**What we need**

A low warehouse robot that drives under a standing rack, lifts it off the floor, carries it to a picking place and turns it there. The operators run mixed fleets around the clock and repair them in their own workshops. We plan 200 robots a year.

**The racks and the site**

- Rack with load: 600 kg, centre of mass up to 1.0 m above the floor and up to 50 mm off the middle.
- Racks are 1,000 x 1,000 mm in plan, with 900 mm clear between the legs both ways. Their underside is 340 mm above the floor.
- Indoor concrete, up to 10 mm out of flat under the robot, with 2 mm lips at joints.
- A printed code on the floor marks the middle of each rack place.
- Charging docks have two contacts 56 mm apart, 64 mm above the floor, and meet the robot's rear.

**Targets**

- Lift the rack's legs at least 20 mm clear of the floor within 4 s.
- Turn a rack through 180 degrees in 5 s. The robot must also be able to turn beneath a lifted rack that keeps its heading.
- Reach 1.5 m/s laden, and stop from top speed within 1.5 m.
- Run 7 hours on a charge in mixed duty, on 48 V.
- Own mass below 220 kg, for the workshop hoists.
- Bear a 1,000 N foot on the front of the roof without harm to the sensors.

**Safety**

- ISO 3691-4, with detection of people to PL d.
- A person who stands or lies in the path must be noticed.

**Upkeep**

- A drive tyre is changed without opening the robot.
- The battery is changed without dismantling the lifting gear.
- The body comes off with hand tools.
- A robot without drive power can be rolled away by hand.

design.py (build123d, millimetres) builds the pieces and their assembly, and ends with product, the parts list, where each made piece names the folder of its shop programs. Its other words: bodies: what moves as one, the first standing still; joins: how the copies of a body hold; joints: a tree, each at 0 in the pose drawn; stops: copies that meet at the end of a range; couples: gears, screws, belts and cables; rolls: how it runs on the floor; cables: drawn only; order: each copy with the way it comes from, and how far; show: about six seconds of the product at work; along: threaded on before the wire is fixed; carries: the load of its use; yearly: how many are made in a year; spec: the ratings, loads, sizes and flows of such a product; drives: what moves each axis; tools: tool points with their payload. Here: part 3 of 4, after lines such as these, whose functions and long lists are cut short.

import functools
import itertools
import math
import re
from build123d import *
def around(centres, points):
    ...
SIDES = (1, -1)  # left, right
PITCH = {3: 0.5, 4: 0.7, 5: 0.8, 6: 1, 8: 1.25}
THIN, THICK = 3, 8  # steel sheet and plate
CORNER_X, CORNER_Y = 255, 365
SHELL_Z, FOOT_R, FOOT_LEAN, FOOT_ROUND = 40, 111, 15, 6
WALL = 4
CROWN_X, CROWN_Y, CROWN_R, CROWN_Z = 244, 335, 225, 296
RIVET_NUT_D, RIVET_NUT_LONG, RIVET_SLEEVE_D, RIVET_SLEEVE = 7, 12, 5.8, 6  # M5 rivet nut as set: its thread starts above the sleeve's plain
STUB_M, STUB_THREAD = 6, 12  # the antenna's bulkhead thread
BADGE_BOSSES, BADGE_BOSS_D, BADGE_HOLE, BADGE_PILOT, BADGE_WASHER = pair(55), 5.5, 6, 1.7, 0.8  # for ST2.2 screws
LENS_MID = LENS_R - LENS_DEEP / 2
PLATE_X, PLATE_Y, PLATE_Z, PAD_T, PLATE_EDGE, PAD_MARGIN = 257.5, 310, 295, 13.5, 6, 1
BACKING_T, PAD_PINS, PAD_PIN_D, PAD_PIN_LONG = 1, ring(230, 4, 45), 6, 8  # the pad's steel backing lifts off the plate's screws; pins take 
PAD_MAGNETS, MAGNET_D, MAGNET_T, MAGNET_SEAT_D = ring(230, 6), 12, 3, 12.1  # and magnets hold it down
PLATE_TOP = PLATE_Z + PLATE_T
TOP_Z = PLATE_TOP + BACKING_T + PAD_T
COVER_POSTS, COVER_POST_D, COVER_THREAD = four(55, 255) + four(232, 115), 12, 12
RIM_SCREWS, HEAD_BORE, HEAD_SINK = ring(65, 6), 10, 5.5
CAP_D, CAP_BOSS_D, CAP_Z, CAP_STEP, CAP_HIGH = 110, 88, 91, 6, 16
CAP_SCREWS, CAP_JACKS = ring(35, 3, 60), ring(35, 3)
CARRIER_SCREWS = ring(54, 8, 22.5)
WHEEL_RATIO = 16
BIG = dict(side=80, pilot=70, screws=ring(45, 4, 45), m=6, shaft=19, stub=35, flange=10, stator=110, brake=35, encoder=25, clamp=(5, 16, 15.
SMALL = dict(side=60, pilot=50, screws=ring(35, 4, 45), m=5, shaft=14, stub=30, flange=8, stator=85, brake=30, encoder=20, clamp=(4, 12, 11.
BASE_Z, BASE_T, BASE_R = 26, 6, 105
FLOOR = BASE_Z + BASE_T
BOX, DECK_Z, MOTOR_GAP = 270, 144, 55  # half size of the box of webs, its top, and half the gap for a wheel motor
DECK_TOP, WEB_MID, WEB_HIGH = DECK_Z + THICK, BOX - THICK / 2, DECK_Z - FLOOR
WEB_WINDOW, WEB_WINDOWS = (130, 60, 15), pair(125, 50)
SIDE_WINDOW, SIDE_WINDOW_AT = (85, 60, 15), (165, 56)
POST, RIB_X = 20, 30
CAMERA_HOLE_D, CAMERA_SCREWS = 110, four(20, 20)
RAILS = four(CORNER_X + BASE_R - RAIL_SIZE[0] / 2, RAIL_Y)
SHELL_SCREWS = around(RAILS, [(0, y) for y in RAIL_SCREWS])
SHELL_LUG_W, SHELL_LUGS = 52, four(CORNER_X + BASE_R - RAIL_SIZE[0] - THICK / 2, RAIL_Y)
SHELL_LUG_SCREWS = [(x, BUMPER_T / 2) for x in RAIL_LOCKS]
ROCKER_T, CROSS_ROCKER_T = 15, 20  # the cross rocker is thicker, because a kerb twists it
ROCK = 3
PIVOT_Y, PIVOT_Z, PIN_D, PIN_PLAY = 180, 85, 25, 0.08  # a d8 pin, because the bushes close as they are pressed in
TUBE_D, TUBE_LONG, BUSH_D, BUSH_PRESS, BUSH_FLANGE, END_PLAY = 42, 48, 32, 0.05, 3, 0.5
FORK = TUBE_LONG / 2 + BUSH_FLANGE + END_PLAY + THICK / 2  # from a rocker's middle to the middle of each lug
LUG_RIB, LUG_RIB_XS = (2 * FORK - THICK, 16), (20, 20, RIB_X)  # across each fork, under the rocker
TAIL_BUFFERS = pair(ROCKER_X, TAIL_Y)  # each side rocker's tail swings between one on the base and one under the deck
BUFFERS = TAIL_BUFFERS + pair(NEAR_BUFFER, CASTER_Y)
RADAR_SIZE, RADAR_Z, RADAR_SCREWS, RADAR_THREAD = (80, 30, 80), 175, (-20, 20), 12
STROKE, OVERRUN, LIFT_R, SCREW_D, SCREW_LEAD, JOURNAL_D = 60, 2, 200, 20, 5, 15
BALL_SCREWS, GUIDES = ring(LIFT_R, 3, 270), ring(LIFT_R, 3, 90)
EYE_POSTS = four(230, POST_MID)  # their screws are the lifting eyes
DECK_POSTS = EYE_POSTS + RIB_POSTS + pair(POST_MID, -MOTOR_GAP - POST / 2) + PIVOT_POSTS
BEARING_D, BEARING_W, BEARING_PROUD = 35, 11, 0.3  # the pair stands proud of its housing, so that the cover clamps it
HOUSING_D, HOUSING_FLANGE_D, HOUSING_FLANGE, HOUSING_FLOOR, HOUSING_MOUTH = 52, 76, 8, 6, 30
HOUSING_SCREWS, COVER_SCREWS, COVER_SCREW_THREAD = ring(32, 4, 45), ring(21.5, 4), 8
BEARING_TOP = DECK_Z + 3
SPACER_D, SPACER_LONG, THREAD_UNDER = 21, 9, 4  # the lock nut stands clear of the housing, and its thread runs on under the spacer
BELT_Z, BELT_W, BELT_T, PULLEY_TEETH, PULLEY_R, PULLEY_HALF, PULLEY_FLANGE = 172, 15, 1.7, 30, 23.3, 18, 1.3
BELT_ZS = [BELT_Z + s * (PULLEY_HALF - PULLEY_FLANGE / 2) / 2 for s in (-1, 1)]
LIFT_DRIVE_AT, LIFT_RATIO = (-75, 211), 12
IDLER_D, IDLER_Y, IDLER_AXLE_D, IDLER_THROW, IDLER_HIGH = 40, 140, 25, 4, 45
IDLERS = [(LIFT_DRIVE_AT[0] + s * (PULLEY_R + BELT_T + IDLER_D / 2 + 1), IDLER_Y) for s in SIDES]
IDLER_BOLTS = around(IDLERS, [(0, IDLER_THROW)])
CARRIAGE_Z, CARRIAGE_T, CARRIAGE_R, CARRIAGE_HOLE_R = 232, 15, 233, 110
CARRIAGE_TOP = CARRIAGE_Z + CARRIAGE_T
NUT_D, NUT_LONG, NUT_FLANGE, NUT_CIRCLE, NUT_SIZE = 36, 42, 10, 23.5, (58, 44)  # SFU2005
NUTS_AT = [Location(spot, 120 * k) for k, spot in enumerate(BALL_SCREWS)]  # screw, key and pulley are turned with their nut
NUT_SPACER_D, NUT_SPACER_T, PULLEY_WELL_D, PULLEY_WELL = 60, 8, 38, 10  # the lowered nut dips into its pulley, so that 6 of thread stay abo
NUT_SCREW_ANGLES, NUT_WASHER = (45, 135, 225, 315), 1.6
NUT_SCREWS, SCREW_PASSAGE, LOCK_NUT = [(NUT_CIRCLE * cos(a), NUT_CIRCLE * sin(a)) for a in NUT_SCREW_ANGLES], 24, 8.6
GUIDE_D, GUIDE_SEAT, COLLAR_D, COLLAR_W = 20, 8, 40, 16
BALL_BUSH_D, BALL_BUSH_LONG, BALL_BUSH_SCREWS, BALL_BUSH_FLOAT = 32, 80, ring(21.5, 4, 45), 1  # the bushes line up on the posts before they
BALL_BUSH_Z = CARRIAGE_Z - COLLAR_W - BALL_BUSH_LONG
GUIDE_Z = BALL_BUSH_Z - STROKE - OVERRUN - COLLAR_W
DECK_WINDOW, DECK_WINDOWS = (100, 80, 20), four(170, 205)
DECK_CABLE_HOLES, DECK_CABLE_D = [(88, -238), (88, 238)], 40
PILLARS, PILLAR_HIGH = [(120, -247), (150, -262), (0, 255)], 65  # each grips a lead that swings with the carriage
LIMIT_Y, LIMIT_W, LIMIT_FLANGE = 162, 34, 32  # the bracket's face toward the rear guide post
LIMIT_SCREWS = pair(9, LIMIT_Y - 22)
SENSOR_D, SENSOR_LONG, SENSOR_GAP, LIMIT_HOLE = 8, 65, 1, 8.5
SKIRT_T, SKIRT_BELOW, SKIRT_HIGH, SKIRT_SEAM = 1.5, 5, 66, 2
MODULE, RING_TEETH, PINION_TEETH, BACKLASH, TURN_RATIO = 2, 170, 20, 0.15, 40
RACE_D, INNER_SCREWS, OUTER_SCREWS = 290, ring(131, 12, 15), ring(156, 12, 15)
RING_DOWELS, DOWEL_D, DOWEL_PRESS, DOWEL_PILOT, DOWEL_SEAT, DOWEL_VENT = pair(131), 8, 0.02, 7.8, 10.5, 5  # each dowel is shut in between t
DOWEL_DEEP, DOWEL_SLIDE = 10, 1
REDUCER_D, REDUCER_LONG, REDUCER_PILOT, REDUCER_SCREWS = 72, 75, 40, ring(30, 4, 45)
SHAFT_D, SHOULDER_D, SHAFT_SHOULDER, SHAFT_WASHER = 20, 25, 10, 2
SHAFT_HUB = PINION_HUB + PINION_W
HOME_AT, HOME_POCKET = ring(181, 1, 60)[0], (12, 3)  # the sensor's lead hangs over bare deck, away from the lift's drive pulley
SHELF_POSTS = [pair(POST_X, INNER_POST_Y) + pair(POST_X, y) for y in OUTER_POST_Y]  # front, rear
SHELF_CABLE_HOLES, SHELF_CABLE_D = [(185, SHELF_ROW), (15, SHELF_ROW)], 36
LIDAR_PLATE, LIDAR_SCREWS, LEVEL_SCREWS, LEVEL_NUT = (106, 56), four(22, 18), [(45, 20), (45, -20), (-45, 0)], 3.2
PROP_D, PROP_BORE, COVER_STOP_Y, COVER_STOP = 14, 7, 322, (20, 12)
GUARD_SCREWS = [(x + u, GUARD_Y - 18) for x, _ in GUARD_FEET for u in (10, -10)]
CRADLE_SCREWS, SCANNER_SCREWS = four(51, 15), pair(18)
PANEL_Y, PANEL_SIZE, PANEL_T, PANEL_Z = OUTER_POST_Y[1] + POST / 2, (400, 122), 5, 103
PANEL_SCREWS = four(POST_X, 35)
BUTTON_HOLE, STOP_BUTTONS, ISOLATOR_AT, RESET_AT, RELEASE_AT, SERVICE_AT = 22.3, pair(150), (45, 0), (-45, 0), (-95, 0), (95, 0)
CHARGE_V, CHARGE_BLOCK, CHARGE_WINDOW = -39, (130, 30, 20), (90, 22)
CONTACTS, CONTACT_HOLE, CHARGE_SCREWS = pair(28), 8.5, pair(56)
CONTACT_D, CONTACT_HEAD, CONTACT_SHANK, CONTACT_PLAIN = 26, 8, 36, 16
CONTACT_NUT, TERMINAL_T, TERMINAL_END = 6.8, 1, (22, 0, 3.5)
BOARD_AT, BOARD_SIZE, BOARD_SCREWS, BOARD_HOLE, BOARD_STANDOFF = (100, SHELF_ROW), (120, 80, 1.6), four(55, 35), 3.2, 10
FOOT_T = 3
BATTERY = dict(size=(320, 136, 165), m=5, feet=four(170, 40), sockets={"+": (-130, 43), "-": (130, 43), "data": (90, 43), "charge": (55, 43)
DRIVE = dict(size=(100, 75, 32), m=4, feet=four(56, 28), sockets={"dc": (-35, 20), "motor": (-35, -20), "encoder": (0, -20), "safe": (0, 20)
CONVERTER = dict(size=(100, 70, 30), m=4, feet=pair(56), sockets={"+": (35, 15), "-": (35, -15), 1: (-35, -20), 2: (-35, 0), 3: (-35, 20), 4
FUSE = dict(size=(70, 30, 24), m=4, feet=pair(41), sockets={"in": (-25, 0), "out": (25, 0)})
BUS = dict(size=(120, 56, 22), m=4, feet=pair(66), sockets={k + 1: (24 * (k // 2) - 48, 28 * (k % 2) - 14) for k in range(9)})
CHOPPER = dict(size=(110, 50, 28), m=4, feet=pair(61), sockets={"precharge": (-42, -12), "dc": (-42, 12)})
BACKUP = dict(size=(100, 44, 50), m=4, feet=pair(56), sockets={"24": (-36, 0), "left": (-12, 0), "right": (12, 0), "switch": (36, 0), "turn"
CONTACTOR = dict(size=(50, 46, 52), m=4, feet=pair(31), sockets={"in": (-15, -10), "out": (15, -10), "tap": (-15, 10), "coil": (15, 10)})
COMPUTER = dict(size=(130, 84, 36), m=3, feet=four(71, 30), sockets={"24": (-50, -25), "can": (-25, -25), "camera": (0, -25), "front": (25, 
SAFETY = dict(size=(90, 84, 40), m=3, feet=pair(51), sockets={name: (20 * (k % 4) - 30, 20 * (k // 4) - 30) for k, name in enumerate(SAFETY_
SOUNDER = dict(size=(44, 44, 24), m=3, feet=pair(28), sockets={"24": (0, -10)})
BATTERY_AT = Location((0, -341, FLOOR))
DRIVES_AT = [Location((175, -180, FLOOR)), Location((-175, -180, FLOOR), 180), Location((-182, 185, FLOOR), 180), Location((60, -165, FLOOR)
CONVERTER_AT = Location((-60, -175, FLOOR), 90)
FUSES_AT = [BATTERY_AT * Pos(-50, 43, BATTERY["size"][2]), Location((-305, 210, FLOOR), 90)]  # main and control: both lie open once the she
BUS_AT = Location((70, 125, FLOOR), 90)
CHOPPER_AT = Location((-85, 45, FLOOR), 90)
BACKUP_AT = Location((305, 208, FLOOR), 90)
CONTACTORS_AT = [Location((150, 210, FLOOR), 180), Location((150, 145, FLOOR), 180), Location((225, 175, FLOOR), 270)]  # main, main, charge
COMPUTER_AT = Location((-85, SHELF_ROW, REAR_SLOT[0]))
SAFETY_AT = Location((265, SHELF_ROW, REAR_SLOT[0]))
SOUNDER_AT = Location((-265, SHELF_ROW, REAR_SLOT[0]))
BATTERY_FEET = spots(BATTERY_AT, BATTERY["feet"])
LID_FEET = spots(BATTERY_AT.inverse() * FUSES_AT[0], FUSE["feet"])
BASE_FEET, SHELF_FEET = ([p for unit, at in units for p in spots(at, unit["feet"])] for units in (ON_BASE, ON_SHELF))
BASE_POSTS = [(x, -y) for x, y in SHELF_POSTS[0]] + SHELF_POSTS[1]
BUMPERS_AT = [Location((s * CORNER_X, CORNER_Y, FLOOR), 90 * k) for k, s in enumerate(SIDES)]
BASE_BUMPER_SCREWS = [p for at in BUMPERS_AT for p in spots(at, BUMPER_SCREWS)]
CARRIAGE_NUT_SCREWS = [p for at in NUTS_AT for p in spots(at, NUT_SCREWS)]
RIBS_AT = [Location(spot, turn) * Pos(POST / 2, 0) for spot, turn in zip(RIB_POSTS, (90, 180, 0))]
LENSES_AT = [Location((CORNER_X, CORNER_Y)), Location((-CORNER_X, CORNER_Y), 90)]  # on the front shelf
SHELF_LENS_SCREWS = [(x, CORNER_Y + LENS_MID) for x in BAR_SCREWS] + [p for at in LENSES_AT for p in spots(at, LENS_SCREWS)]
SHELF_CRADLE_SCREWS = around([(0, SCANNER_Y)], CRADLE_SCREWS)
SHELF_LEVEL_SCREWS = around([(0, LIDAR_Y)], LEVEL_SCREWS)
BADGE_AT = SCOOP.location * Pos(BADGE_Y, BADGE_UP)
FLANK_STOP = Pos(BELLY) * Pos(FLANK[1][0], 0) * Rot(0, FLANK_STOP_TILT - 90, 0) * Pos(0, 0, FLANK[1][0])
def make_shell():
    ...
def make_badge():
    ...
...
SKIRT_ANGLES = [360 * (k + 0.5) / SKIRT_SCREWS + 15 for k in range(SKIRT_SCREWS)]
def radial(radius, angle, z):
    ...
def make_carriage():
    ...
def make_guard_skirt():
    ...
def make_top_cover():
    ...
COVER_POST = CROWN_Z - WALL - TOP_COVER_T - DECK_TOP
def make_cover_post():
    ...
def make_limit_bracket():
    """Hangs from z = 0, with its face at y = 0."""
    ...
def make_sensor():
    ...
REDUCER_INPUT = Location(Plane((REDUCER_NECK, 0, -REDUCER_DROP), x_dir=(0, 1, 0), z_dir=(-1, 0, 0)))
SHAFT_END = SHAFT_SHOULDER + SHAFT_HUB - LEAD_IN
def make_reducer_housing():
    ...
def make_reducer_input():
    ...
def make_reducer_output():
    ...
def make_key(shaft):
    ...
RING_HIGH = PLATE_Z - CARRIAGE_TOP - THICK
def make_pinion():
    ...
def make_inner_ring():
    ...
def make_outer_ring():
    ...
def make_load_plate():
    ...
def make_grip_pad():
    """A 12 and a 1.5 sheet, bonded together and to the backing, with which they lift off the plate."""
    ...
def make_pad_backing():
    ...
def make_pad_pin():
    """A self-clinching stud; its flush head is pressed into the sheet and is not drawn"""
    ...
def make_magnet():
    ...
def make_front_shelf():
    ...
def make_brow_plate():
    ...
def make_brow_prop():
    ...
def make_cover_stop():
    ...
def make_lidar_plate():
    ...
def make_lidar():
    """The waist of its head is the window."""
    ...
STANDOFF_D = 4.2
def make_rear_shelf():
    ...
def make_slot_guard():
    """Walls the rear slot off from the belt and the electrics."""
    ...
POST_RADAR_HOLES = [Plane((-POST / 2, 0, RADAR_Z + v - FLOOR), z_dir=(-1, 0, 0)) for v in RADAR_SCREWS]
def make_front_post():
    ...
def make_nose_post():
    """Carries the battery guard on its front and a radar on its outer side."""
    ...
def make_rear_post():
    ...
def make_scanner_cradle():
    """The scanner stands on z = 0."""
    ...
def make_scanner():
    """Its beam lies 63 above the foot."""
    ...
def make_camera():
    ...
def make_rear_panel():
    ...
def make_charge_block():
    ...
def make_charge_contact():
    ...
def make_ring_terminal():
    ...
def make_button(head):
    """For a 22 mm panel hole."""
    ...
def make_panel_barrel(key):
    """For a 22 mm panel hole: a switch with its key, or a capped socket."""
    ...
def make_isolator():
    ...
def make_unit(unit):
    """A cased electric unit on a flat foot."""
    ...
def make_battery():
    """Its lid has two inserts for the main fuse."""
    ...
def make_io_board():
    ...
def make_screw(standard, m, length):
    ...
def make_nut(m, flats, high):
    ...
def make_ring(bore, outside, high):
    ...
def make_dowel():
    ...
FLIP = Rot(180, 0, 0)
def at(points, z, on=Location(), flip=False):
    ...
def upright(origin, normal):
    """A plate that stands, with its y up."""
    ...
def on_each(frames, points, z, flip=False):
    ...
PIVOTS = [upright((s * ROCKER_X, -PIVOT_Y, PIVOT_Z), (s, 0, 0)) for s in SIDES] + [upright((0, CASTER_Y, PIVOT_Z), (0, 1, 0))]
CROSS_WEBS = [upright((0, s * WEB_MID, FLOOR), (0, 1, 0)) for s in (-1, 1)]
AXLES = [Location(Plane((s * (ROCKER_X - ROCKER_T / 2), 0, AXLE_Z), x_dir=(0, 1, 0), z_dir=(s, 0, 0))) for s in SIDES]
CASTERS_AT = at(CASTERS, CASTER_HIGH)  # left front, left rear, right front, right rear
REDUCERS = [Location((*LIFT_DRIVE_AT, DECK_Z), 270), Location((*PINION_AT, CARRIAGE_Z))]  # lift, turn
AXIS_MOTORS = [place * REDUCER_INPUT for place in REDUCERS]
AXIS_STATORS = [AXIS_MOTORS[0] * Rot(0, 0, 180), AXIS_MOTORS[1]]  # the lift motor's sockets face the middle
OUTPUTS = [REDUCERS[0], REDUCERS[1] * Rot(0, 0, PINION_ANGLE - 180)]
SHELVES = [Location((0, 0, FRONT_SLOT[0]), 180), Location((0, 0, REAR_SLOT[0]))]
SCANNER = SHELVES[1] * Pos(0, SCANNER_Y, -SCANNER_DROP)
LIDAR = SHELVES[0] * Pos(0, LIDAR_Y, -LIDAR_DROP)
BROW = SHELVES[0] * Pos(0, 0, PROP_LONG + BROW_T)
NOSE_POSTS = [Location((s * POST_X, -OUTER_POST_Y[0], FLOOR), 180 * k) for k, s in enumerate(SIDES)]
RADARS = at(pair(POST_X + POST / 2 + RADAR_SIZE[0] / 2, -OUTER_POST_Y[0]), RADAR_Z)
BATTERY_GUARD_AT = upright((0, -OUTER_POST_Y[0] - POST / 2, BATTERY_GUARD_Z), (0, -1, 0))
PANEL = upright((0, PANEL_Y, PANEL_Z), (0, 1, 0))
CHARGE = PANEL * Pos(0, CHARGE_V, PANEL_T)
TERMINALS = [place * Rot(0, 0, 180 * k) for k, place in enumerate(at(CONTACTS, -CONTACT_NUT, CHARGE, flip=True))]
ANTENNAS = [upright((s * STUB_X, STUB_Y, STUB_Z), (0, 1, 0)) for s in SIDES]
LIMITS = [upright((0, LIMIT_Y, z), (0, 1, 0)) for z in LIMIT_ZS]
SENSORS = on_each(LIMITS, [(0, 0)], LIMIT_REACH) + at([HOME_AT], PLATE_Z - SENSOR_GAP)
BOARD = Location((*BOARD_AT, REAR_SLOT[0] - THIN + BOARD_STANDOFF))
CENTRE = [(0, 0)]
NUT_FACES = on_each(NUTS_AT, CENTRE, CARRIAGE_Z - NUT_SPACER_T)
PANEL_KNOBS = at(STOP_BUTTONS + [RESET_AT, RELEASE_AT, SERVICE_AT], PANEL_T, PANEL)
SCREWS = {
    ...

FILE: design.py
    "Cap screw": ("ISO4762", 5, 20, on_each(AXLES, CAP_SCREWS, CAP_Z + CAP_HIGH - HEAD_SINK)),
    "Deck screw": ("ISO4762", 8, 20, at(DECK_POSTS[len(EYE_POSTS):], DECK_TOP)),
    "Housing screw": ("ISO4762", 6, 16, at(around(BALL_SCREWS, HOUSING_SCREWS), DECK_Z - HOUSING_FLANGE, flip=True)),
    "Bearing cover screw": ("ISO7380", 3, 10, at(around(BALL_SCREWS, COVER_SCREWS), BEARING_TOP + THIN)),
    "Idler bolt": ("ISO4017", 8, 55, at(IDLER_BOLTS, DECK_TOP + IDLER_HIGH)),
    "Cover post screw": ("ISO4762", 5, 16, at(COVER_POSTS, DECK_Z, flip=True)),
    "Top cover screw": ("ISO7380", 5, 10, at(COVER_POSTS, CROWN_Z - WALL)),
    "Bush screw": ("ISO4762", 5, 10, at(around(GUIDES, BALL_BUSH_SCREWS), BALL_BUSH_Z + 5.1, flip=True)),
    "Lift reducer screw": ("ISO10642", 6, 20, at(REDUCER_SCREWS, THICK, REDUCERS[0])),
    "Turn reducer screw": ("ISO4762", 6, 25, at(REDUCER_SCREWS, CARRIAGE_T, REDUCERS[1])),
    "Axis motor screw": ("ISO4762", 5, 16, on_each(AXIS_MOTORS, SMALL["screws"], -SMALL["flange"], flip=True)),
    "Shaft screw": ("ISO7380", 8, 16, on_each(OUTPUTS, CENTRE, SHAFT_SHOULDER + SHAFT_HUB + SHAFT_WASHER)),
    "Nut screw": ("ISO4762", 6, 35, at(CARRIAGE_NUT_SCREWS, CARRIAGE_TOP + NUT_WASHER)),
    "Guide screw": ("ISO4762", 8, 20, at(GUIDES, CARRIAGE_TOP)),
    "Ring screw": ("ISO4762", 8, 45, at(INNER_SCREWS, CARRIAGE_TOP + RING_HIGH - 9)),
    "Plate screw": ("ISO10642", 8, 25, at(OUTER_SCREWS, PLATE_TOP)),
    "Skirt screw": ("ISO7380", 4, 8, [radial(CARRIAGE_R + SKIRT_T, angle, CARRIAGE_Z + CARRIAGE_T / 2).location for angle in SKIRT_ANGLES]),
    "Camera screw": ("ISO4762", 4, 16, at(CAMERA_SCREWS, DECK_TOP)),
    "Limit screw": ("ISO4762", 3, 10, at(LIMIT_SCREWS, DECK_Z - THIN, flip=True)),
    "Unit screw": ("ISO4762", 4, 8, at(BASE_FEET, FLOOR + FOOT_T)),
    "Battery screw": ("ISO4762", BATTERY["m"], 8, at(BATTERY_FEET, FLOOR + FOOT_T)),
    "Fuse screw": ("ISO4762", FUSE["m"], 8, at(FUSE["feet"], FOOT_T, FUSES_AT[0])),
    "Post screw": ("ISO10642", 6, 16, at(BASE_POSTS, BASE_Z, flip=True)),
    "Radar screw": ("ISO10642", 5, 30, [place * seat.location for place in NOSE_POSTS for seat in POST_RADAR_HOLES]),
    "Battery guard screw": ("ISO7380", 5, 16, at(BATTERY_GUARD_SCREWS, THIN, BATTERY_GUARD_AT)),
    "Brow screw": ("ISO10642", 6, 65, at(SHELF_POSTS[0], 0, BROW)),
    "Level screw": ("ISO7380", 4, 25, at(SHELF_LEVEL_SCREWS, 0, SHELVES[0])),
    "Lidar screw": ("ISO7380", 3, 8, at(LIDAR_SCREWS, -THIN, LIDAR, flip=True)),
    "Shelf screw": ("ISO7380", 6, 12, at(SHELF_POSTS[1], 0, SHELVES[1])),
    "Shelf unit screw": ("ISO4762", 3, 6, at(SHELF_FEET, FOOT_T, SHELVES[1])),
    "Guard screw": ("ISO7380", 3, 6, at(GUARD_SCREWS, THIN, SHELVES[1])),
    "Cradle screw": ("ISO7380", 3, 6, at(SHELF_CRADLE_SCREWS, 0, SHELVES[1])),
    "Scanner screw": ("ISO7380", 4, 8, at(SCANNER_SCREWS, -THIN, SCANNER, flip=True)),
    "Lens screw": ("TAPPING", 2.9, 9.5, at(SHELF_LENS_SCREWS, -THIN, SHELVES[0], flip=True)),
    "Board screw": ("ISO7380", 3, 6, at(BOARD_SCREWS, BOARD_SIZE[2], BOARD)),

    "Panel screw": ("ISO7380", 5, 16, at(PANEL_SCREWS, PANEL_T, PANEL)),
    "Charge screw": ("ISO4762", 5, 25, at(CHARGE_SCREWS, CHARGE_BLOCK[2], CHARGE)),
    "Bumper screw": ("ISO10642", 4, 12, at(BASE_BUMPER_SCREWS, SHELL_Z)),
    "Rail screw": ("ISO10642", 5, 20, at(SHELL_SCREWS, FLOOR, flip=True)),
    "Shell screw": ("ISO7380", 4, 25, [upright((math.copysign(CORNER_X + BASE_R, x), y + along, FLOOR + up), (x, 0, 0)) for x, y in SHELL_LUGS for along, up in SHELL_LUG_SCREWS]),
    "Badge screw": ("TAPPING", 2.2, 6.5, at(BADGE_BOSSES, -WALL - BADGE_WASHER, BADGE_AT, flip=True)),
}


def each(piece, places):
    return [place * piece for place in places]


def screws(name):
    return each(make_screw(*SCREWS[name][:3]), SCREWS[name][3])


if __name__ == "__main__":
    bearings = [place for spot in BALL_SCREWS for k in (2, 1) for place in at([spot], BEARING_TOP - k * BEARING_W)]
    sensor_nuts = [place * Pos(0, 0, z) for place in LIMITS for z in (0, -THIN - 4)] + at([HOME_AT], CARRIAGE_TOP)
    level_nuts = at(SHELF_LEVEL_SCREWS, -THIN - LEVEL_NUT, SHELVES[0]) + at(LEVEL_SCREWS, 0, LIDAR) + at(LEVEL_SCREWS, -THIN - LEVEL_NUT, LIDAR)
    pivot_webs, side_webs = ([upright((sx * WEB_MID, 0, FLOOR), (sy, 0, 0)) for sx in SIDES] for sy in (-1, 1))
    assembly = Compound(children=[
        Pos(0, 0, BASE_Z) * make_base_plate(),  # Base plate-1
        *each(make_pivot_web(), pivot_webs),  # Pivot web
        *each(make_side_web(), side_webs),  # Side web
        *each(make_edging(SIDE_WINDOW, THICK), on_each(side_webs, [SIDE_WINDOW_AT], THICK / 2)),  # Side edging
        *each(make_cross_web(), CROSS_WEBS),  # Cross web
        *each(make_edging(WEB_WINDOW, THICK), on_each(CROSS_WEBS, WEB_WINDOWS, THICK / 2)),  # Web edging
        *each(make_pivot_lug(), on_each(PIVOTS, CENTRE, FORK) + at(CENTRE, -FORK, PIVOTS[2])),  # Pivot lug
        *each(make_pivot_rib(), [upright((s * RIB_X, BOX, FLOOR), (1, 0, 0)) for s in SIDES]),  # Pivot rib
        *each(make_lug_rib(), [place * Pos(s * x, FLOOR - PIVOT_Z) * Rot(0, 90, 0) for place, x in zip(PIVOTS, LUG_RIB_XS) for s in SIDES]),  # Lug rib
        *each(make_deck_post(), at(DECK_POSTS, FLOOR)),  # Deck post
        *each(make_screw_rib(), [Pos(0, 0, FLOOR) * place * Rot(90, 0, 0) for place in RIBS_AT]),  # Screw rib
        *each(make_shell_lug(), [upright((x, y, FLOOR), (x, 0, 0)) for x, y in SHELL_LUGS]),  # Shell lug
        Pos(0, 0, FLOOR) * make_nose_guard(),  # Nose guard-1
        Pos(0, 0, BASE_Z) * make_safety_edge(),  # Safety edge-1
        BATTERY_GUARD_AT * make_battery_guard(),  # Battery guard-1
        *each(make_radar(), RADARS),  # Safety radar
        *each(make_buffer(), at(TAIL_BUFFERS, DECK_Z, flip=True) + at(BUFFERS, FLOOR)),  # Buffer
        *each(make_side_rocker(), [upright(place.position, (1, 0, 0)) for place in PIVOTS[:2]]),  # Side rocker
        PIVOTS[2] * make_cross_rocker(),  # Cross rocker-1
        *each(make_pivot_tube(), PIVOTS),  # Pivot tube
        *each(make_pivot_bush(), [place * turn * Pos(0, 0, TUBE_LONG / 2) for place in PIVOTS for turn in (Location(), FLIP)]),  # Pivot bush
        *each(make_pivot_pin(), PIVOTS),  # Pivot pin
        *each(make_keeper(), on_each(PIVOTS, CENTRE, PIN_SLOT)),  # Keeper
        *each(make_caster_pad(), CASTERS_AT),  # Caster pad
        *each(make_caster_plate(), CASTERS_AT),  # Caster plate
        *each(make_caster_fork(), CASTERS_AT),  # Caster fork
        *each(make_caster_wheels(), [place * Pos(CASTER_AXLE) * Rot(0, 90, 0) for place in CASTERS_AT]),  # Caster wheels
        *each(make_motor(BIG), AXLES),  # Wheel motor
        *each(make_rotor(BIG), AXLES),  # Wheel rotor
        *each(make_brake(BIG), AXLES),  # Wheel brake
        *each(make_encoder(BIG), AXLES),  # Wheel encoder
        *each(make_hub_carrier(), AXLES),  # Hub carrier
        *each(make_hub_sun(), AXLES),  # Hub sun
        *each(make_hub_housing(), AXLES),  # Hub housing
        *each(make_wheel_rim(), AXLES),  # Wheel rim
        *each(make_tyre(), AXLES),  # Tyre
        *each(make_hub_cap(), on_each(AXLES, CENTRE, CAP_Z)),  # Hub cap
        Pos(0, 0, DECK_Z) * make_lift_deck(),  # Lift deck-1
        *each(make_eye_bolt(), at(EYE_POSTS, DECK_TOP)),  # Eye bolt
        *each(make_edging(DECK_WINDOW, THICK), at(DECK_WINDOWS, DECK_TOP)),  # Deck edging
        *each(make_edging(DECK_CABLE_D, THICK), at(DECK_CABLE_HOLES, DECK_TOP)),  # Deck grommet
        *each(make_cable_pillar(), at(PILLARS, DECK_TOP)),  # Cable pillar
        *each(make_bearing_housing(), at(BALL_SCREWS, DECK_Z)),  # Bearing housing
        *each(make_bearing_cover(), at(BALL_SCREWS, BEARING_TOP)),  # Bearing cover
        *each(make_bearing_ring(JOURNAL_D, 22.8), bearings),  # Bearing inner ring
        *each(make_bearing_ring(23, BEARING_D), bearings),  # Bearing outer ring
        *each(make_ball_screw(), NUTS_AT),  # Ball screw
        *each(make_ball_nut(), NUT_FACES),  # Ball nut
        *each(make_nut_spacer(), NUT_FACES),  # Nut spacer
        *each(make_ring(6.4, 12, NUT_WASHER), at(CARRIAGE_NUT_SCREWS, CARRIAGE_TOP)),  # Nut washer
        *each(make_ring(JOURNAL_D + 0.1, SPACER_D, SPACER_LONG), at(BALL_SCREWS, SPACER_Z)),  # Spacer
        *each(make_lock_nut(), at(BALL_SCREWS, SPACER_Z, flip=True)),  # Lock nut
        *each(make_pulley(JOURNAL_D, BEARING_TOP - BELT_Z, PULLEY_WELL), on_each(NUTS_AT, CENTRE, BELT_Z)),  # Screw pulley
        OUTPUTS[0] * Pos(0, 0, BELT_Z - DECK_Z) * make_pulley(SHAFT_D, -PULLEY_HALF),  # Drive pulley-1
        *each(make_key(JOURNAL_D), on_each(NUTS_AT, CENTRE, SCREW_KEY_Z)),  # Key
        *each(make_key(SHAFT_D), on_each(OUTPUTS, CENTRE, SHAFT_SHOULDER + SHAFT_HUB / 2)),  # Shaft key
        *each(make_belt(), [Pos(0, 0, z) for z in BELT_ZS]),  # Belt
        *each(make_idler_stud(), at(IDLERS, DECK_TOP)),  # Idler stud
        *each(make_idler_roller(), at(IDLERS, BELT_Z)),  # Idler roller
        *each(make_ball_bush(), at(GUIDES, BALL_BUSH_Z)),  # Ball bush
        *each(make_guide_post(), at(GUIDES, GUIDE_Z)),  # Guide post
        *each(make_collar(), at(GUIDES, CARRIAGE_Z - COLLAR_W) + at(GUIDES, GUIDE_Z)),  # Collar
        Pos(0, 0, CARRIAGE_Z) * make_carriage(),  # Carriage-1
        Pos(0, 0, CARRIAGE_Z - SKIRT_BELOW) * make_guard_skirt(),  # Guard skirt-1
        *each(make_cover_post(), at(COVER_POSTS, DECK_TOP)),  # Cover post
        Pos(0, 0, DECK_TOP + COVER_POST) * make_top_cover(),  # Top cover-1
        Pos(0, LIMIT_Y, DECK_Z) * make_limit_bracket(),  # Limit bracket-1
        *each(make_sensor(), SENSORS),  # Inductive sensor
        *each(make_nut(8, 13, 4), sensor_nuts),  # Sensor nut
        REDUCERS[0] * make_reducer_housing(),  # Lift reducer-1
        AXIS_MOTORS[0] * make_reducer_input(),  # Lift reducer input-1
        OUTPUTS[0] * make_reducer_output(),  # Lift reducer output-1
        REDUCERS[1] * make_reducer_housing(),  # Turn reducer-1
        AXIS_MOTORS[1] * make_reducer_input(),  # Turn reducer input-1
        OUTPUTS[1] * make_reducer_output(),  # Turn reducer output-1
        *each(make_motor(SMALL), AXIS_STATORS),  # Axis motor
        *each(make_rotor(SMALL), AXIS_MOTORS),  # Axis rotor
        *each(make_brake(SMALL), AXIS_STATORS),  # Axis brake
        *each(make_encoder(SMALL), AXIS_STATORS),  # Axis encoder
        *each(make_ring(8.4, 24, SHAFT_WASHER), on_each(OUTPUTS, CENTRE, SHAFT_SHOULDER + SHAFT_HUB)),  # Shaft washer
        OUTPUTS[1] * Pos(0, 0, SHAFT_SHOULDER) * make_pinion(),  # Pinion-1
        Pos(0, 0, CARRIAGE_TOP) * make_inner_ring(),  # Slewing inner ring-1
        Pos(0, 0, PLATE_Z - RING_HIGH) * make_outer_ring(),  # Slewing outer ring-1
        *each(make_dowel(), at(RING_DOWELS, CARRIAGE_TOP - DOWEL_DEEP)),  # Dowel
        Pos(0, 0, PLATE_Z) * make_load_plate(),  # Load plate-1
        *each(make_magnet(), at(PAD_MAGNETS, PLATE_TOP - MAGNET_T)),  # Pad magnet
        Pos(0, 0, PLATE_TOP) * make_pad_backing(),  # Pad backing-1
        *each(make_pad_pin(), at(PAD_PINS, PLATE_TOP + BACKING_T, flip=True)),  # Pad pin
        Pos(0, 0, TOP_Z - PAD_T) * make_grip_pad(),  # Grip pad-1
        Pos(0, 0, DECK_Z) * make_camera(),  # Floor camera-1
        BATTERY_AT * make_battery(),  # Battery-1
        *each(make_unit(DRIVE), DRIVES_AT),  # Servo drive
        CONVERTER_AT * make_unit(CONVERTER),  # Converter-1
        FUSES_AT[0] * make_unit(FUSE),  # Main fuse-1
        FUSES_AT[1] * make_unit(FUSE),  # Control fuse-1
        BUS_AT * make_unit(BUS),  # Distribution block-1
        CHOPPER_AT * make_unit(CHOPPER),  # Brake chopper-1
        BACKUP_AT * make_unit(BACKUP),  # Release pack-1
        *each(make_unit(CONTACTOR), CONTACTORS_AT),  # Contactor
        COMPUTER_AT * make_unit(COMPUTER),  # Computer-1
        SAFETY_AT * make_unit(SAFETY),  # Safety controller-1
        SOUNDER_AT * make_unit(SOUNDER),  # Sounder-1
        BOARD * make_io_board(),  # IO board-1
        *each(make_ring(3, STANDOFF_D, BOARD_STANDOFF), at(BOARD_SCREWS, -BOARD_STANDOFF, BOARD)),  # Standoff
        *each(make_front_post(), at(BASE_POSTS[:2], FLOOR)),  # Front post
        *each(make_nose_post(), NOSE_POSTS),  # Nose post
        *each(make_rear_post(), at(BASE_POSTS[4:], FLOOR)),  # Rear post
        SHELVES[0] * make_front_shelf(),  # Front shelf-1
        SHELVES[1] * make_rear_shelf(),  # Rear shelf-1
        *each(make_edging(SHELF_CABLE_D, THIN), at(SHELF_CABLE_HOLES, 0, SHELVES[1])),  # Shelf grommet
        SHELVES[1] * make_slot_guard(),  # Slot guard-1
        SCANNER * make_scanner_cradle(),  # Scanner cradle-1
        SCANNER * make_scanner(),  # Laser scanner-1
        LIDAR * make_lidar_plate(),  # Lidar plate-1
        LIDAR * make_lidar(),  # Lidar-1
        *each(make_nut(4, 7, LEVEL_NUT), level_nuts),  # Level nut
        *each(make_brow_prop(), at(SHELF_POSTS[0], 0, SHELVES[0])),  # Brow prop
        BROW * make_brow_plate(),  # Brow plate-1
        BROW * Pos(0, COVER_STOP_Y) * FLIP * make_cover_stop(),  # Cover stop-1
        SHELVES[0] * Pos(0, CORNER_Y + LENS_MID) * make_light_bar(),  # Light bar-1
        *each(make_corner_lens(), [SHELVES[0] * place for place in LENSES_AT]),  # Corner lens
        SHELVES[0] * make_led_strip(),  # LED strip-1
        PANEL * make_rear_panel(),  # Rear panel-1
        *each(make_button(40), PANEL_KNOBS[:2] + [FLANK_STOP]),  # Stop button
        PANEL_KNOBS[2] * make_button(22),  # Reset button-1
        PANEL_KNOBS[3] * make_panel_barrel(key=True),  # Release switch-1
        PANEL_KNOBS[4] * make_panel_barrel(key=False),  # Service socket-1
        *each(make_isolator(), at([ISOLATOR_AT], PANEL_T, PANEL)),  # Isolator
        *each(make_nut(22, 27, 5), on_each(PANEL_KNOBS, CENTRE, -PANEL_T - 5) + at([ISOLATOR_AT], PANEL_T, PANEL) + at(CENTRE, -WALL - 5.2, FLANK_STOP)),  # Panel nut
        CHARGE * make_charge_block(),  # Charge block-1
        *each(make_charge_contact(), at(CONTACTS, CHARGE_BLOCK[2], CHARGE)),  # Charge contact
        *each(make_nut(8, 13, CONTACT_NUT), at(CONTACTS, 0, CHARGE, flip=True) + on_each(TERMINALS, CENTRE, TERMINAL_T)),  # Contact nut
        *each(make_ring_terminal(), TERMINALS),  # Ring terminal
        *each(make_bumper_rim(), BUMPERS_AT),  # Bumper rim
        make_shell(),  # Shell-1
        *each(make_shell_rail(), at(RAILS, FLOOR)),  # Shell rail
        *each(make_rivet_nut(), at(SHELL_SCREWS, SHELL_Z)),  # Rivet nut
        BADGE_AT * make_badge(),  # Badge-1
        *each(make_ring(2.7, 8, BADGE_WASHER), at(BADGE_BOSSES, -WALL - BADGE_WASHER, BADGE_AT)),  # Badge washer
        *each(make_antenna(), ANTENNAS),  # Antenna
        *each(make_nut(STUB_M, 10, 3.2), on_each(ANTENNAS, CENTRE, -WALL - 3.2)),  # Antenna nut
        *screws("Keeper screw"),  # Keeper screw
        *screws("Caster screw"),  # Caster screw
        *screws("Carrier screw"),  # Carrier screw
        *screws("Wheel motor screw"),  # Wheel motor screw
        *screws("Hub clamp screw"),  # Hub clamp screw
        *screws("Input clamp screw"),  # Input clamp screw
        *screws("Rim screw"),  # Rim screw
        *screws("Cap screw"),  # Cap screw
        *screws("Deck screw"),  # Deck screw
        *screws("Housing screw"),  # Housing screw
        *screws("Bearing cover screw"),  # Bearing cover screw
        *screws("Idler bolt"),  # Idler bolt
        *screws("Cover post screw"),  # Cover post screw
        *screws("Top cover screw"),  # Top cover screw
        *screws("Bush screw"),  # Bush screw
        *screws("Lift reducer screw"),  # Lift reducer screw
        *screws("Turn reducer screw"),  # Turn reducer screw
        *screws("Axis motor screw"),  # Axis motor screw
        *screws("Shaft screw"),  # Shaft screw
        *screws("Nut screw"),  # Nut screw
        *screws("Guide screw"),  # Guide screw
        *screws("Ring screw"),  # Ring screw
        *screws("Plate screw"),  # Plate screw
        *screws("Skirt screw"),  # Skirt screw
        *screws("Camera screw"),  # Camera screw
        *screws("Limit screw"),  # Limit screw
        *screws("Unit screw"),  # Unit screw
        *screws("Battery screw"),  # Battery screw
        *screws("Fuse screw"),  # Fuse screw
        *screws("Post screw"),  # Post screw
        *screws("Radar screw"),  # Radar screw
        *screws("Battery guard screw"),  # Battery guard screw
        *screws("Brow screw"),  # Brow screw
        *screws("Level screw"),  # Level screw
        *screws("Lidar screw"),  # Lidar screw
        *screws("Shelf screw"),  # Shelf screw
        *screws("Shelf unit screw"),  # Shelf unit screw
        *screws("Guard screw"),  # Guard screw
        *screws("Cradle screw"),  # Cradle screw
        *screws("Scanner screw"),  # Scanner screw
        *screws("Lens screw"),  # Lens screw
        *screws("Board screw"),  # Board screw
        *screws("Panel screw"),  # Panel screw
        *screws("Charge screw"),  # Charge screw
        *screws("Bumper screw"),  # Bumper screw
        *screws("Rail screw"),  # Rail screw
        *screws("Shell screw"),  # Shell screw
        *screws("Badge screw"),  # Badge screw
    ])


def copies(name, *numbers):
    """Names of copies: those given, or all of a kind of screw."""
    return [f"{name}-{k}" for k in numbers or range(1, len(SCREWS[name][3]) + 1)]


def first(name, count):
    return copies(name, *range(1, count + 1))


def nth(k, *names):
    return [f"{name}-{k}" for name in names]


def share(name, k, parts):
    """The screws of the k-th of several like assemblies."""
    names = copies(name)
    size = len(names) // parts
    return names[(k - 1) * size:k * size]


def made(material, finish, folder):
    return {"folder": folder, "material": material, "finish": finish}


def bought(name, finish, grams, material="steel", threads=()):
    return {"bought": name, "finish": finish, "material": material, "grams": grams, "threads": list(threads)}


def tapped(points, m, z0, z1, on=Location(), male=False, pitch=None):
    ends = lambda x, y, z: [round(v, 3) for v in (on * Pos(x, y, z)).position]
    return [{"male": male, "d": m, "pitch": pitch or PITCH[m], "from": ends(x, y, z0), "to": ends(x, y, z1)} for x, y in points]


STEEL, ALLOY, FRAME_PAINT, BLACK_PAINT = "mild steel S235", "aluminium 6061-T6", "#3c4650 paint", "#1c1c1e paint"
WHEEL_SERVO = "AC servo motor 48 V 750 W, 2.39 Nm, 3000 rpm, 80 flange, with 24 V brake and absolute encoder"
AXIS_SERVO = "AC servo motor 48 V 400 W, 1.27 Nm, 3000 rpm, 60 flange, with 24 V brake and absolute encoder"
HUB_REDUCER = "planetary wheel hub reducer 16:1, two stages, taper roller bearings, lip seal"
LIFT_REDUCER, TURN_REDUCER = (f"right-angle hypoid reducer {ratio}:1, 60 flange, shaft 20, rated 55 Nm, 120 Nm in an emergency stop" for ratio in (LIFT_RATIO, TURN_RATIO))
BALL_SCREW = "ball screw 20 x 5 with machined ends, wipers, and a nut whose flange is tapped M6"
CASTER = "twin-wheel swivel castor 65 mm, urethane, 250 kg"
SLEWING_RING = "four-point ball slewing ring, sealed, 170 outer teeth module 2"
SCREW_BEARING = "angular contact ball bearing 7202, 15 x 35 x 11"
IDLER = "eccentric belt tension roller 40 x 36, for an M8 bolt"
EDGING = "self-adhesive edge protector, cut to length"
REDUCER_THREADS = tapped(REDUCER_SCREWS, 6, 0, -14) + tapped(SMALL["screws"], 5, 0, 12, REDUCER_INPUT)
OUTPUT_THREAD = tapped(CENTRE, 8, SHAFT_END, SHAFT_END - 19)
HUB_CLAMP, INPUT_CLAMP = (tapped(CENTRE, m, -m - 1, -length - 3, clamp_seat(size)) for size in (BIG, SMALL) for m, length, *_ in [size["clamp"]])
BUTTON_THREAD = tapped(CENTRE, 22, 0, -16, male=True, pitch=1)

PIECES = {
    **{name: made(STEEL, FRAME_PAINT, name.lower().replace(" ", "_")) for name in (
        "Pivot web", "Side web", "Cross web", "Pivot lug", "Pivot rib", "Lug rib", "Screw rib", "Deck post", "Side rocker", "Cross rocker", "Pivot tube", "Caster pad")},
    **{name: made(STEEL, "zinc steel", name.lower().replace(" ", "_")) for name in ("Keeper", "Lift deck", "Bearing cover", "Limit bracket", "Scanner cradle")},
    **{name: made(STEEL, BLACK_PAINT, name.lower().replace(" ", "_")) for name in ("Base plate", "Nose guard", "Battery guard", "Shell lug")},
    **{name: made(ALLOY, BLACK_PAINT, name.lower().replace(" ", "_")) for name in ("Front shelf", "Rear shelf", "Rear panel", "Shell rail", "Brow plate", "Brow prop")},
    **{name: made(ALLOY, "aluminium", name.lower().replace(" ", "_")) for name in ("Front post", "Nose post", "Rear post", "Cover post", "Nut spacer", "Lidar plate")},
    "Carriage": {**made(ALLOY, "aluminium", "carriage"), "threads": tapped([HOME_AT], SENSOR_D, 0, CARRIAGE_T, pitch=1)},
    "Pivot pin": made("alloy steel 42CrMo4", "blackened steel", "pivot_pin"),
    "Wheel rim": made(ALLOY, "#4d5678 paint", "wheel_rim"),
    "Tyre": made("TPU", "black rubber", "tyre"),
    "Hub cap": made(ALLOY, "#6c6966 paint", "hub_cap"),
    "Bearing housing": made("steel C45", "blackened steel", "bearing_housing"),
    "Guide post": made("hardened shaft steel", "chrome", "guide_post"),
    "Guard skirt": made("aluminium 5052-H32", BLACK_PAINT, "guard_skirt"),
    "Slot guard": made("aluminium 5052-H32", BLACK_PAINT, "slot_guard"),
    "Top cover": made("aluminium 5052-H32", BLACK_PAINT, "top_cover"),
    "Spacer": made("steel C45", "blackened steel", "spacer"),
    "Pinion": made("alloy steel 42CrMo4", "blackened steel", "pinion"),
    "Load plate": made(ALLOY, "#2c2b29 paint", "load_plate"),
    "Pad backing": made("steel DC01", BLACK_PAINT, "pad_backing"),
    "Grip pad": made("rubber NBR", "#6e6c69 rubber", "grip_pad"),
    "IO board": made("FR4", "green", "io_board"),
    "Light bar": made("PC", "#5a9cf5 plastic", "light_bar"),
    "Corner lens": made("resin", "#b4dcff plastic", "corner_lens"),
    "Charge block": made("acetal (POM)", "black plastic", "charge_block"),
    "Charge contact": {**made("brass C360", "nickel", "charge_contact"), "threads": tapped(CENTRE, 8, -CONTACT_PLAIN, -CONTACT_SHANK, male=True)},
    "Bumper rim": made("PP", "#0c0c0c plastic", "bumper_rim"),
    "Shell": made("HDPE", "#2a2a2c plastic", "shell"),
    "Badge": made("resin", "#0e0e10 plastic", "badge"),
    "Buffer": bought("urethane buffer 20 x 15 with M6 stud", "#c8781e rubber", 9, "TPU", tapped(CENTRE, 6, 0, -6, male=True)),
    "Pivot bush": bought("flanged plain bush 25 x 32 x 20, sintered bronze", "bronze", 55, "sintered bronze"),
    "Caster plate": bought(CASTER, "zinc steel", 380),
    "Caster fork": bought(CASTER, "zinc steel", 520),
    "Caster wheels": bought(CASTER, "#262626 rubber", 380, "TPU"),
    "Wheel motor": bought(WHEEL_SERVO, "black paint", 1900, "aluminium"),
    "Wheel rotor": bought(WHEEL_SERVO, "steel", 850),
    "Wheel brake": bought(WHEEL_SERVO, "aluminium", 700),
    "Wheel encoder": bought(WHEEL_SERVO, "#a02020 plastic", 150, "PA6-GF30"),
    "Hub carrier": bought(HUB_REDUCER, "blackened steel", 3200, threads=tapped(CARRIER_SCREWS, 8, ROCKER_T, 30)),
    "Hub sun": bought(HUB_REDUCER, "steel", 480, threads=HUB_CLAMP),
    "Hub housing": bought(HUB_REDUCER, "steel", 2900, threads=tapped(RIM_SCREWS, 5, HUB_FLANGE, 67) + tapped(CAP_SCREWS, 5, CAP_Z, CAP_Z - 12)),
    "Bearing inner ring": bought(SCREW_BEARING, "steel", 18),
    "Bearing outer ring": bought(SCREW_BEARING, "steel", 30),
    "Ball screw": bought(BALL_SCREW, "steel", 330, threads=tapped(CENTRE, JOURNAL_D, SCREW_FOOT, SPACER_Z + THREAD_UNDER, male=True, pitch=1)),
    "Ball nut": bought(BALL_SCREW, "steel", 300, threads=tapped(NUT_SCREWS, 6, 0, -NUT_FLANGE)),
    "Nut washer": {"bought": "ISO7089 M6"},

    "Lock nut": bought("self-locking ring nut GUK M15 x 1", "zinc steel", 14, threads=tapped(CENTRE, JOURNAL_D, 0, LOCK_NUT, pitch=1)),
    "Screw pulley": bought("double timing pulley HTD 30-5M for two 15 mm belts, bore 15 with keyway, stepped to 38 x 10", "aluminium", 125, "aluminium"),
    "Drive pulley": bought("double timing pulley HTD 30-5M for two 15 mm belts, bore 20 with keyway", "aluminium", 135, "aluminium"),
    "Key": bought("parallel key DIN 6885 A 5 x 5 x 18", "steel", 3),
    "Shaft key": bought("parallel key DIN 6885 A 6 x 6 x 32", "steel", 9),
    "Belt": bought("timing belt HTD 1380-5M-15", "black rubber", 75, "rubber"),
    "Idler stud": bought(IDLER, "steel", 160),
    "Idler roller": bought(IDLER, "aluminium", 110),
    "Eye bolt": bought("lifting eye bolt M8 x 20, 140 kg", "zinc steel", 60, threads=tapped(CENTRE, 8, 0, -20, male=True)),
    "Ball bush": bought("flanged linear ball bush LMF20LUU", "steel", 260),
    "Collar": bought("clamp collar 20 x 40 x 16", "blackened steel", 100),
    "Inductive sensor": bought("inductive proximity sensor M8 x 1, 24 V PNP, 2 mm on all metals", "nickel", 20, "brass", tapped(CENTRE, SENSOR_D, 0, -SENSOR_LONG, male=True, pitch=1)),
    "Sensor nut": {"bought": "ISO4035 M8x1"},
    "Lift reducer": bought(LIFT_REDUCER, "aluminium", 1300, "aluminium", REDUCER_THREADS),
    "Lift reducer input": bought(LIFT_REDUCER, "steel", 150, threads=INPUT_CLAMP),
    "Lift reducer output": bought(LIFT_REDUCER, "steel", 440, threads=OUTPUT_THREAD),
    "Turn reducer": bought(TURN_REDUCER, "aluminium", 1350, "aluminium", REDUCER_THREADS),
    "Turn reducer input": bought(TURN_REDUCER, "steel", 150, threads=INPUT_CLAMP),
    "Turn reducer output": bought(TURN_REDUCER, "steel", 440, threads=OUTPUT_THREAD),
    "Axis motor": bought(AXIS_SERVO, "black paint", 900, "aluminium"),
    "Axis rotor": bought(AXIS_SERVO, "steel", 380),
    "Axis brake": bought(AXIS_SERVO, "aluminium", 380),
    "Axis encoder": bought(AXIS_SERVO, "#a02020 plastic", 90, "PA6-GF30"),
    "Shaft washer": bought("large washer DIN 9021 M8", "zinc steel", 6),
    "Slewing inner ring": bought(SLEWING_RING, "steel", 6100),
    "Slewing outer ring": bought(SLEWING_RING, "steel", 7000, threads=tapped(OUTER_SCREWS, 8, RING_HIGH, RING_HIGH - 16)),
    "Dowel": {"bought": "ISO2338 8x20"},
    "Pad magnet": {"bought": f"MAGNET {MAGNET_D}x{MAGNET_T}"},
    "Pad pin": {"bought": f"STUD M{PAD_PIN_D}x{PAD_PIN_LONG}"},
    "Floor camera": bought("code reading camera with ring light, PoE 4 W", "#d8b020 paint", 260, "aluminium", tapped(CAMERA_SCREWS, 4, 0, -10)),
    "Battery": bought("LiFePO4 battery pack 48 V 24 Ah, 80 A and 150 A for 10 s, with BMS protection, thermistor and fused charge port", "#1e5aa0 paint", 12500, threads=tapped(LID_FEET, FUSE["m"], BATTERY["size"][2], BATTERY["size"][2] - 8)),
    "Servo drive": bought("servo drive 48 V 20 A, 60 A peak, 24 V logic, CANopen, safe stop 1 and torque off, safe speed output, brake output with release input", "#2e2e30 paint", 450, "aluminium"),
    "Converter": bought("DC-DC converter 48 V to 24 V 150 W, fused", "aluminium", 380, "aluminium"),
    "Main fuse": bought("slow fuse 100 A 58 V in covered holder", "#b02820 plastic", 70, "PA6-GF30"),
    "Control fuse": bought("fuse 10 A 58 V in covered holder", "#b02820 plastic", 60, "PA6-GF30"),
    "Distribution block": bought("two-pole distribution block 150 A with self-resetting branch breakers, 2 x 40 A and 3 x 20 A, covered", "#808488 plastic", 280, "PA6-GF30"),
    "Brake chopper": bought("brake chopper 56 V with 0.7 ohm 5 kJ resistor and 47 ohm precharge resistor", "aluminium", 520, "aluminium"),
    "Release pack": bought("brake release pack 24 V 2 Ah NiMH, fused, with trickle charger", "#2e2e30 plastic", 600, "ABS"),
    "Contactor": bought("DC contactor 135 A with mirror contact, coil 24 V 2 W", "#e6e2d8 plastic", 200, "PA6-GF30"),
    "Computer": bought("fanless navigation computer 24 V 25 W with inertial sensor, CAN, PoE and Wi-Fi", "#8c9298 paint", 650, "aluminium"),
    "Safety controller": bought("dual-channel safety controller 24 V 4 W with speed monitoring, field switching and a safety protocol over Ethernet", "#e6c414 plastic", 280, "PC"),
    "Sounder": bought("sounder 24 V 1 W", "black plastic", 40, "ABS"),
    "Standoff": {"bought": "STANDOFF M3x10"},
    "Laser scanner": bought("2D safety laser scanner 270 deg, 24 V 4 W", "#18181a plastic", 250, "PC", tapped(SCANNER_SCREWS, 4, 0, 8)),
    "Lidar": bought("flat 2D navigation lidar 270 deg, 25 m, window 10 high, PoE 3 W", "#18181a plastic", 160, "PC", tapped(LIDAR_SCREWS, 3, 0, 7)),
    "Level nut": {"bought": "ISO4032 M4"},
    "Cover stop": {"bought": "FOOT {}x{}".format(*COVER_STOP)},
    "Safety radar": bought("safety radar 60 GHz for vehicles, PL d, 100 x 40 deg, 4 m, switched fields, 24 V 3 W", "#e6c414 plastic", 220, "PC",
                           [thread for seat in RADAR_SEATS for thread in tapped(CENTRE, 5, 0, -RADAR_THREAD, seat.location)]),
    "Safety edge": bought("switching safety bumper, hollow profile 51 x 51 with formed corners, 38 mm overtravel, self-adhesive, with 8k2 end resistor", "black rubber", 650, "rubber"),
    "LED strip": bought("blue LED strip 24 V 8 W in silicone, self-adhesive", "#64b4ff plastic", 35, "silicone"),
    "Stop button": bought("emergency stop button 22 mm, two NC contacts", "red plastic", 45, "PA6", BUTTON_THREAD),
    "Reset button": bought("push button 22 mm, 24 V", "blue plastic", 30, "PA6", BUTTON_THREAD),
    "Release switch": bought("key switch 22 mm, 24 V 2 A", "black plastic", 50, "PA6", BUTTON_THREAD),
    "Service socket": bought("capped two-pole charging socket 22 mm, 60 V 15 A", "black plastic", 30, "PA6", BUTTON_THREAD),
    "Isolator": bought("battery isolator switch 48 V 150 A", "red plastic", 120, "PA6-GF30", tapped(CENTRE, 22, -PANEL_T, 10, male=True, pitch=1)),
    "Panel nut": bought("panel nut M22 x 1", "black plastic", 3, "PA6", tapped(CENTRE, 22, 0, 5, pitch=1)),
    "Contact nut": {"bought": "ISO4032 M8"},
    "Ring terminal": bought("crimp ring terminal M8, 10 mm2", "tin", 4, "copper"),
    "Web edging": bought(EDGING, "black rubber", 12, "rubber"),
    "Side edging": bought(EDGING, "black rubber", 9, "rubber"),
    "Deck edging": bought(EDGING, "black rubber", 11, "rubber"),
    "Deck grommet": bought(EDGING, "black rubber", 4, "rubber"),
    "Shelf grommet": bought(EDGING, "black rubber", 2, "rubber"),
    "Cable pillar": bought("cable stand-off 65 high, with eye and M5 stud", "#e6e2d8 plastic", 5, "PA6-GF30", tapped(CENTRE, 5, 0, -THICK, male=True)),
    "Rivet nut": bought("rivet nut M5, knurled, reduced head", "zinc steel", 2, threads=tapped(CENTRE, 5, RIVET_SLEEVE, RIVET_NUT_LONG)),
    "Badge washer": bought("large washer DIN 9021 M2.5", "zinc steel", 0.3),
    "Antenna": bought("stub antenna 2.4 and 5 GHz, M6 bulkhead", "#2a2a2c plastic", 22, "ABS", tapped(CENTRE, STUB_M, 0, -STUB_THREAD, male=True)),
    "Antenna nut": {"bought": "ISO4035 M6"},
    **{name: {"bought": f"{standard} {'' if standard == 'TAPPING' else 'M'}{m}x{length}"} for name, (standard, m, length, _) in SCREWS.items()},
}
for name in ("Rim screw", "Cap screw"):
    PIECES[name]["finish"] = "#55565a paint"
PIECES["Shell screw"]["finish"] = "blackened steel"

X, Y, Z, BELOW = [1, 0, 0], [0, 1, 0], [0, 0, 1], [0, 0, -1]
HANDS = {1: "left", 2: "right"}
FRONT_CASTER, REAR_CASTERS = {1: 1, 2: 3}, (2, 4)
CASTER_ROCKER = {1: "left rocker", 2: "cross rocker", 3: "right rocker", 4: "cross rocker"}
SERVO = ("motor", "rotor", "brake", "encoder")


def servo(kind, k, parts=SERVO):
    return [f"{kind} {part}-{k}" for part in parts]


def pivot_parts(k):
    return nth(k, "Pivot tube") + copies("Pivot bush", 2 * k - 1, 2 * k)


def caster_mount(k):
    return nth(k, "Caster pad", "Caster plate") + share("Caster screw", k, 4)


STATOR = ("motor", "brake", "encoder")
BODIES = {"chassis": ["Base plate-1"], "cross rocker": ["Cross rocker-1"] + pivot_parts(3) + caster_mount(2) + caster_mount(4)}
for k, hand in HANDS.items():
    BODIES[f"{hand} rocker"] = nth(k, "Side rocker", "Hub carrier") + pivot_parts(k) + caster_mount(FRONT_CASTER[k]) + servo("Wheel", k, STATOR) + share("Carrier screw", k, 2) + share("Wheel motor screw", k, 2)
    BODIES[f"{hand} wheel"] = nth(k, "Hub housing", "Wheel rim", "Tyre", "Hub cap") + share("Rim screw", k, 2) + share("Cap screw", k, 2)
    BODIES[f"{hand} rotor"] = nth(k, "Wheel rotor", "Hub sun", "Hub clamp screw")
for k in CASTER_ROCKER:
    BODIES[f"caster swivel {k}"], BODIES[f"caster wheel {k}"] = nth(k, "Caster fork"), nth(k, "Caster wheels")
for k in (1, 2, 3):
    BODIES[f"lift screw {k}"] = nth(k, "Ball screw", "Screw pulley", "Key", "Spacer", "Lock nut") + copies("Bearing inner ring", 2 * k - 1, 2 * k)
BODIES |= {
    "idler 1": ["Idler roller-1"],
    "idler 2": ["Idler roller-2"],
    "lift pulley": nth(1, "Lift reducer output", "Drive pulley", "Shaft key", "Shaft washer", "Shaft screw"),
    "lift rotor": nth(1, "Axis rotor", "Lift reducer input", "Input clamp screw"),
    "carriage": nth(1, "Carriage", "Guard skirt", "Turn reducer", "Slewing inner ring") + first("Ball nut", 3) + first("Nut spacer", 3) + first("Nut washer", 12) + first("Guide post", 3) + first("Collar", 6) + first("Dowel", 2)
    + nth(3, "Inductive sensor") + ["Sensor nut-5"] + servo("Axis", 2, STATOR) + share("Axis motor screw", 2, 2)
    + [c for name in ("Nut screw", "Guide screw", "Ring screw", "Skirt screw", "Turn reducer screw") for c in copies(name)],
    "pinion": ["Turn reducer output-1", "Pinion-1", "Shaft key-2", "Shaft washer-2", "Shaft screw-2"],
    "turn rotor": ["Axis rotor-2", "Turn reducer input-1", "Input clamp screw-2"],
    "turntable": nth(1, "Slewing outer ring", "Load plate", "Pad backing", "Grip pad") + first("Pad magnet", 6) + first("Pad pin", 4) + copies("Plate screw"),
}

# All welds are MIG fillets.
FLANK_WEBS, ALL_POSTS = first("Pivot web", 2) + first("Side web", 2), first("Deck post", len(DECK_POSTS))
FRAME = FLANK_WEBS + first("Cross web", 2) + first("Pivot lug", 4) + first("Pivot rib", 2) + first("Lug rib", 6) + ALL_POSTS + first("Screw rib", 3) + first("Shell lug", 4) + ["Nose guard-1"]
POST_WEBS = copies("Cross web", 1, 2, 1, 2, 1) + first("Side web", 2) + first("Pivot web", 2) + copies("Cross web", 2, 2) + first("Pivot web", 2)
FORKS = [("Pivot lug-1", "Pivot web-1"), ("Pivot lug-2", "Pivot web-2"), ("Pivot lug-3", "Pivot lug-4")]
JOINS = (
    [[copy, "Base plate-1", "weld"] for copy in FRAME]
    + [[post, web, "weld"] for post, web in zip(ALL_POSTS, POST_WEBS)]
    + [[f"Screw rib-{k}", f"Deck post-{len(EYE_POSTS) + k}", "weld"] for k in (1, 2, 3)]
    + [[f"Lug rib-{k + 1}", other, "weld"] for k in range(6) for other in FORKS[k // 2]]
    + [[web, f"Cross web-{k // 2 + 1}", "weld"] for k, web in enumerate(FLANK_WEBS)]
    + [[rib, other, "weld"] for rib in first("Pivot rib", 2) for other in ("Cross web-2", "Pivot lug-4")]
    + [[f"Side rocker-{k}", other, "weld"] for k in HANDS for other in (f"Pivot tube-{k}", f"Caster pad-{FRONT_CASTER[k]}")]
    + [["Cross rocker-1", other, "weld"] for other in ["Pivot tube-3"] + copies("Caster pad", *REAR_CASTERS)]
    + [[f"Pivot bush-{k + 1}", f"Pivot tube-{k // 2 + 1}", "press"] for k in range(6)]
    + [[f"Tyre-{k}", f"Wheel rim-{k}", "overmould"] for k in HANDS]
    + [[f"Hub sun-{k}", f"Wheel rotor-{k}", "clamp"] for k in HANDS]
    + [["Lift reducer input-1", "Axis rotor-1", "clamp"], ["Turn reducer input-1", "Axis rotor-2", "clamp"]]
    + [[f"Collar-{k + 1}", f"Guide post-{k % 3 + 1}", "clamp"] for k in range(6)]
    + [["Dowel-1", "Carriage-1", "press"]]
    + [[copy, "Rear shelf-1", "press"] for copy in first("Standoff", 4)]
    + [[copy, "Shell-1", "crimp"] for copy in first("Rivet nut", 8)]
    + [[f"Web edging-{k + 1}", f"Cross web-{k // 2 + 1}", "glue"] for k in range(4)]
    + [[f"Side edging-{k}", f"Side web-{k}", "glue"] for k in (1, 2)]
    + [[copy, "Lift deck-1", "glue"] for copy in first("Deck edging", 4) + first("Deck grommet", 2)]
    + [[copy, "Rear shelf-1", "glue"] for copy in first("Shelf grommet", 2)]
    + [[copy, "Load plate-1", "glue"] for copy in first("Pad magnet", 6)]
    + [["Pad backing-1", copy, "magnet"] for copy in first("Pad magnet", 6)]
    + [[copy, "Pad backing-1", "press"] for copy in first("Pad pin", 4)]
    + [["Grip pad-1", "Pad backing-1", "glue"], ["Safety edge-1", "Nose guard-1", "glue"], ["LED strip-1", "Light bar-1", "glue"], ["Cover stop-1", "Brow plate-1", "glue"]]
)


def hinge(name, on, place, axis, **more):
    return {"name": name, "type": "hinge", "on": on, "moves": name, "at": list(place), "axis": list(axis), **more}


# On a level floor the rockers stand at 0. Not the payload but the floor's bumps and dips swing them, and their wheels stay on it: "load"
JOINTS = [hinge("cross rocker", "chassis", PIVOTS[2].position, Y, range=[-ROCK, ROCK], holds_by="load")]
for k, hand in HANDS.items():
    JOINTS.append(hinge(f"{hand} rocker", "chassis", PIVOTS[k - 1].position, X, range=[-ROCK, ROCK], holds_by="load"))
    JOINTS += [hinge(f"{hand} {part}", f"{hand} rocker", AXLES[k - 1].position, X) for part in ("wheel", "rotor")]
for k, rocker in CASTER_ROCKER.items():
    JOINTS.append(hinge(f"caster swivel {k}", rocker, CASTERS_AT[k - 1].position, Z))
    JOINTS.append(hinge(f"caster wheel {k}", f"caster swivel {k}", CASTERS_AT[k - 1].position + Vector(CASTER_AXLE), X))
JOINTS += [
    {"name": "lift", "type": "slide", "on": "chassis", "moves": "carriage", "at": [0, 0, CARRIAGE_Z], "axis": Z, "range": [0, STROKE + OVERRUN]},
    *[hinge(f"lift screw {k + 1}", "chassis", (*spot, BEARING_TOP), Z) for k, spot in enumerate(BALL_SCREWS)],
    *[hinge(f"idler {k + 1}", "chassis", (*spot, BELT_Z), Z) for k, spot in enumerate(IDLERS)],
    hinge("lift pulley", "chassis", REDUCERS[0].position, Z),
    hinge("lift rotor", "chassis", AXIS_MOTORS[0].position, Y),
    hinge("turntable", "carriage", (0, 0, PLATE_Z), Z),
    hinge("pinion", "carriage", REDUCERS[1].position, Z),
    hinge("turn rotor", "carriage", AXIS_MOTORS[1].position, X),
]

STOPS = [{"joint": f"{hand} rocker", "at": angle, "between": [f"Side rocker-{k}", f"Buffer-{k + tail}"]} for k, hand in HANDS.items() for angle, tail in ((ROCK, 0), (-ROCK, 2))]
STOPS += [{"joint": "cross rocker", "at": angle, "between": ["Cross rocker-1", buffer]} for angle, buffer in ((ROCK, "Buffer-5"), (-ROCK, "Buffer-6"))]
STOPS += [{"joint": "lift", "at": lift, "between": [collar, "Ball bush-1"]} for lift, collar in ((0, "Collar-1"), (STROKE + OVERRUN, "Collar-4"))]

COUPLES = [
    *[{"follows": f"{hand} rotor", "drive": f"{hand} wheel", "ratio": -WHEEL_RATIO, "between": nth(k, "Hub sun", "Hub housing"), "unit": True} for k, hand in HANDS.items()],
    *[{"follows": f"lift screw {k}", "drive": "lift", "ratio": -360 / SCREW_LEAD, "between": nth(k, "Ball screw", "Ball nut"), "unit": True} for k in (1, 2, 3)],
    # Two belts side by side drive all three screws in step, and either one holds the rack; they are drawn smooth, and their couples name the wheels in pairs
    {"follows": "lift pulley", "drive": "lift screw 1", "between": ["Drive pulley-1", "Screw pulley-1"], "belt": "Belt-1"},
    *[{"follows": f"idler {k}", "drive": f"lift screw {k + 1}", "between": [f"Idler roller-{k}", f"Screw pulley-{k + 1}"], "belt": "Belt-2", "crossed": True} for k in (1, 2)],
    {"follows": "lift rotor", "drive": "lift pulley", "ratio": LIFT_RATIO, "between": ["Lift reducer input-1", "Lift reducer output-1"], "unit": True},
    {"follows": "pinion", "drive": "turntable", "ratio": -RING_TEETH / PINION_TEETH, "between": ["Pinion-1", "Slewing outer ring-1"]},
    {"follows": "turn rotor", "drive": "pinion", "ratio": TURN_RATIO, "between": ["Turn reducer input-1", "Turn reducer output-1"], "unit": True},
]
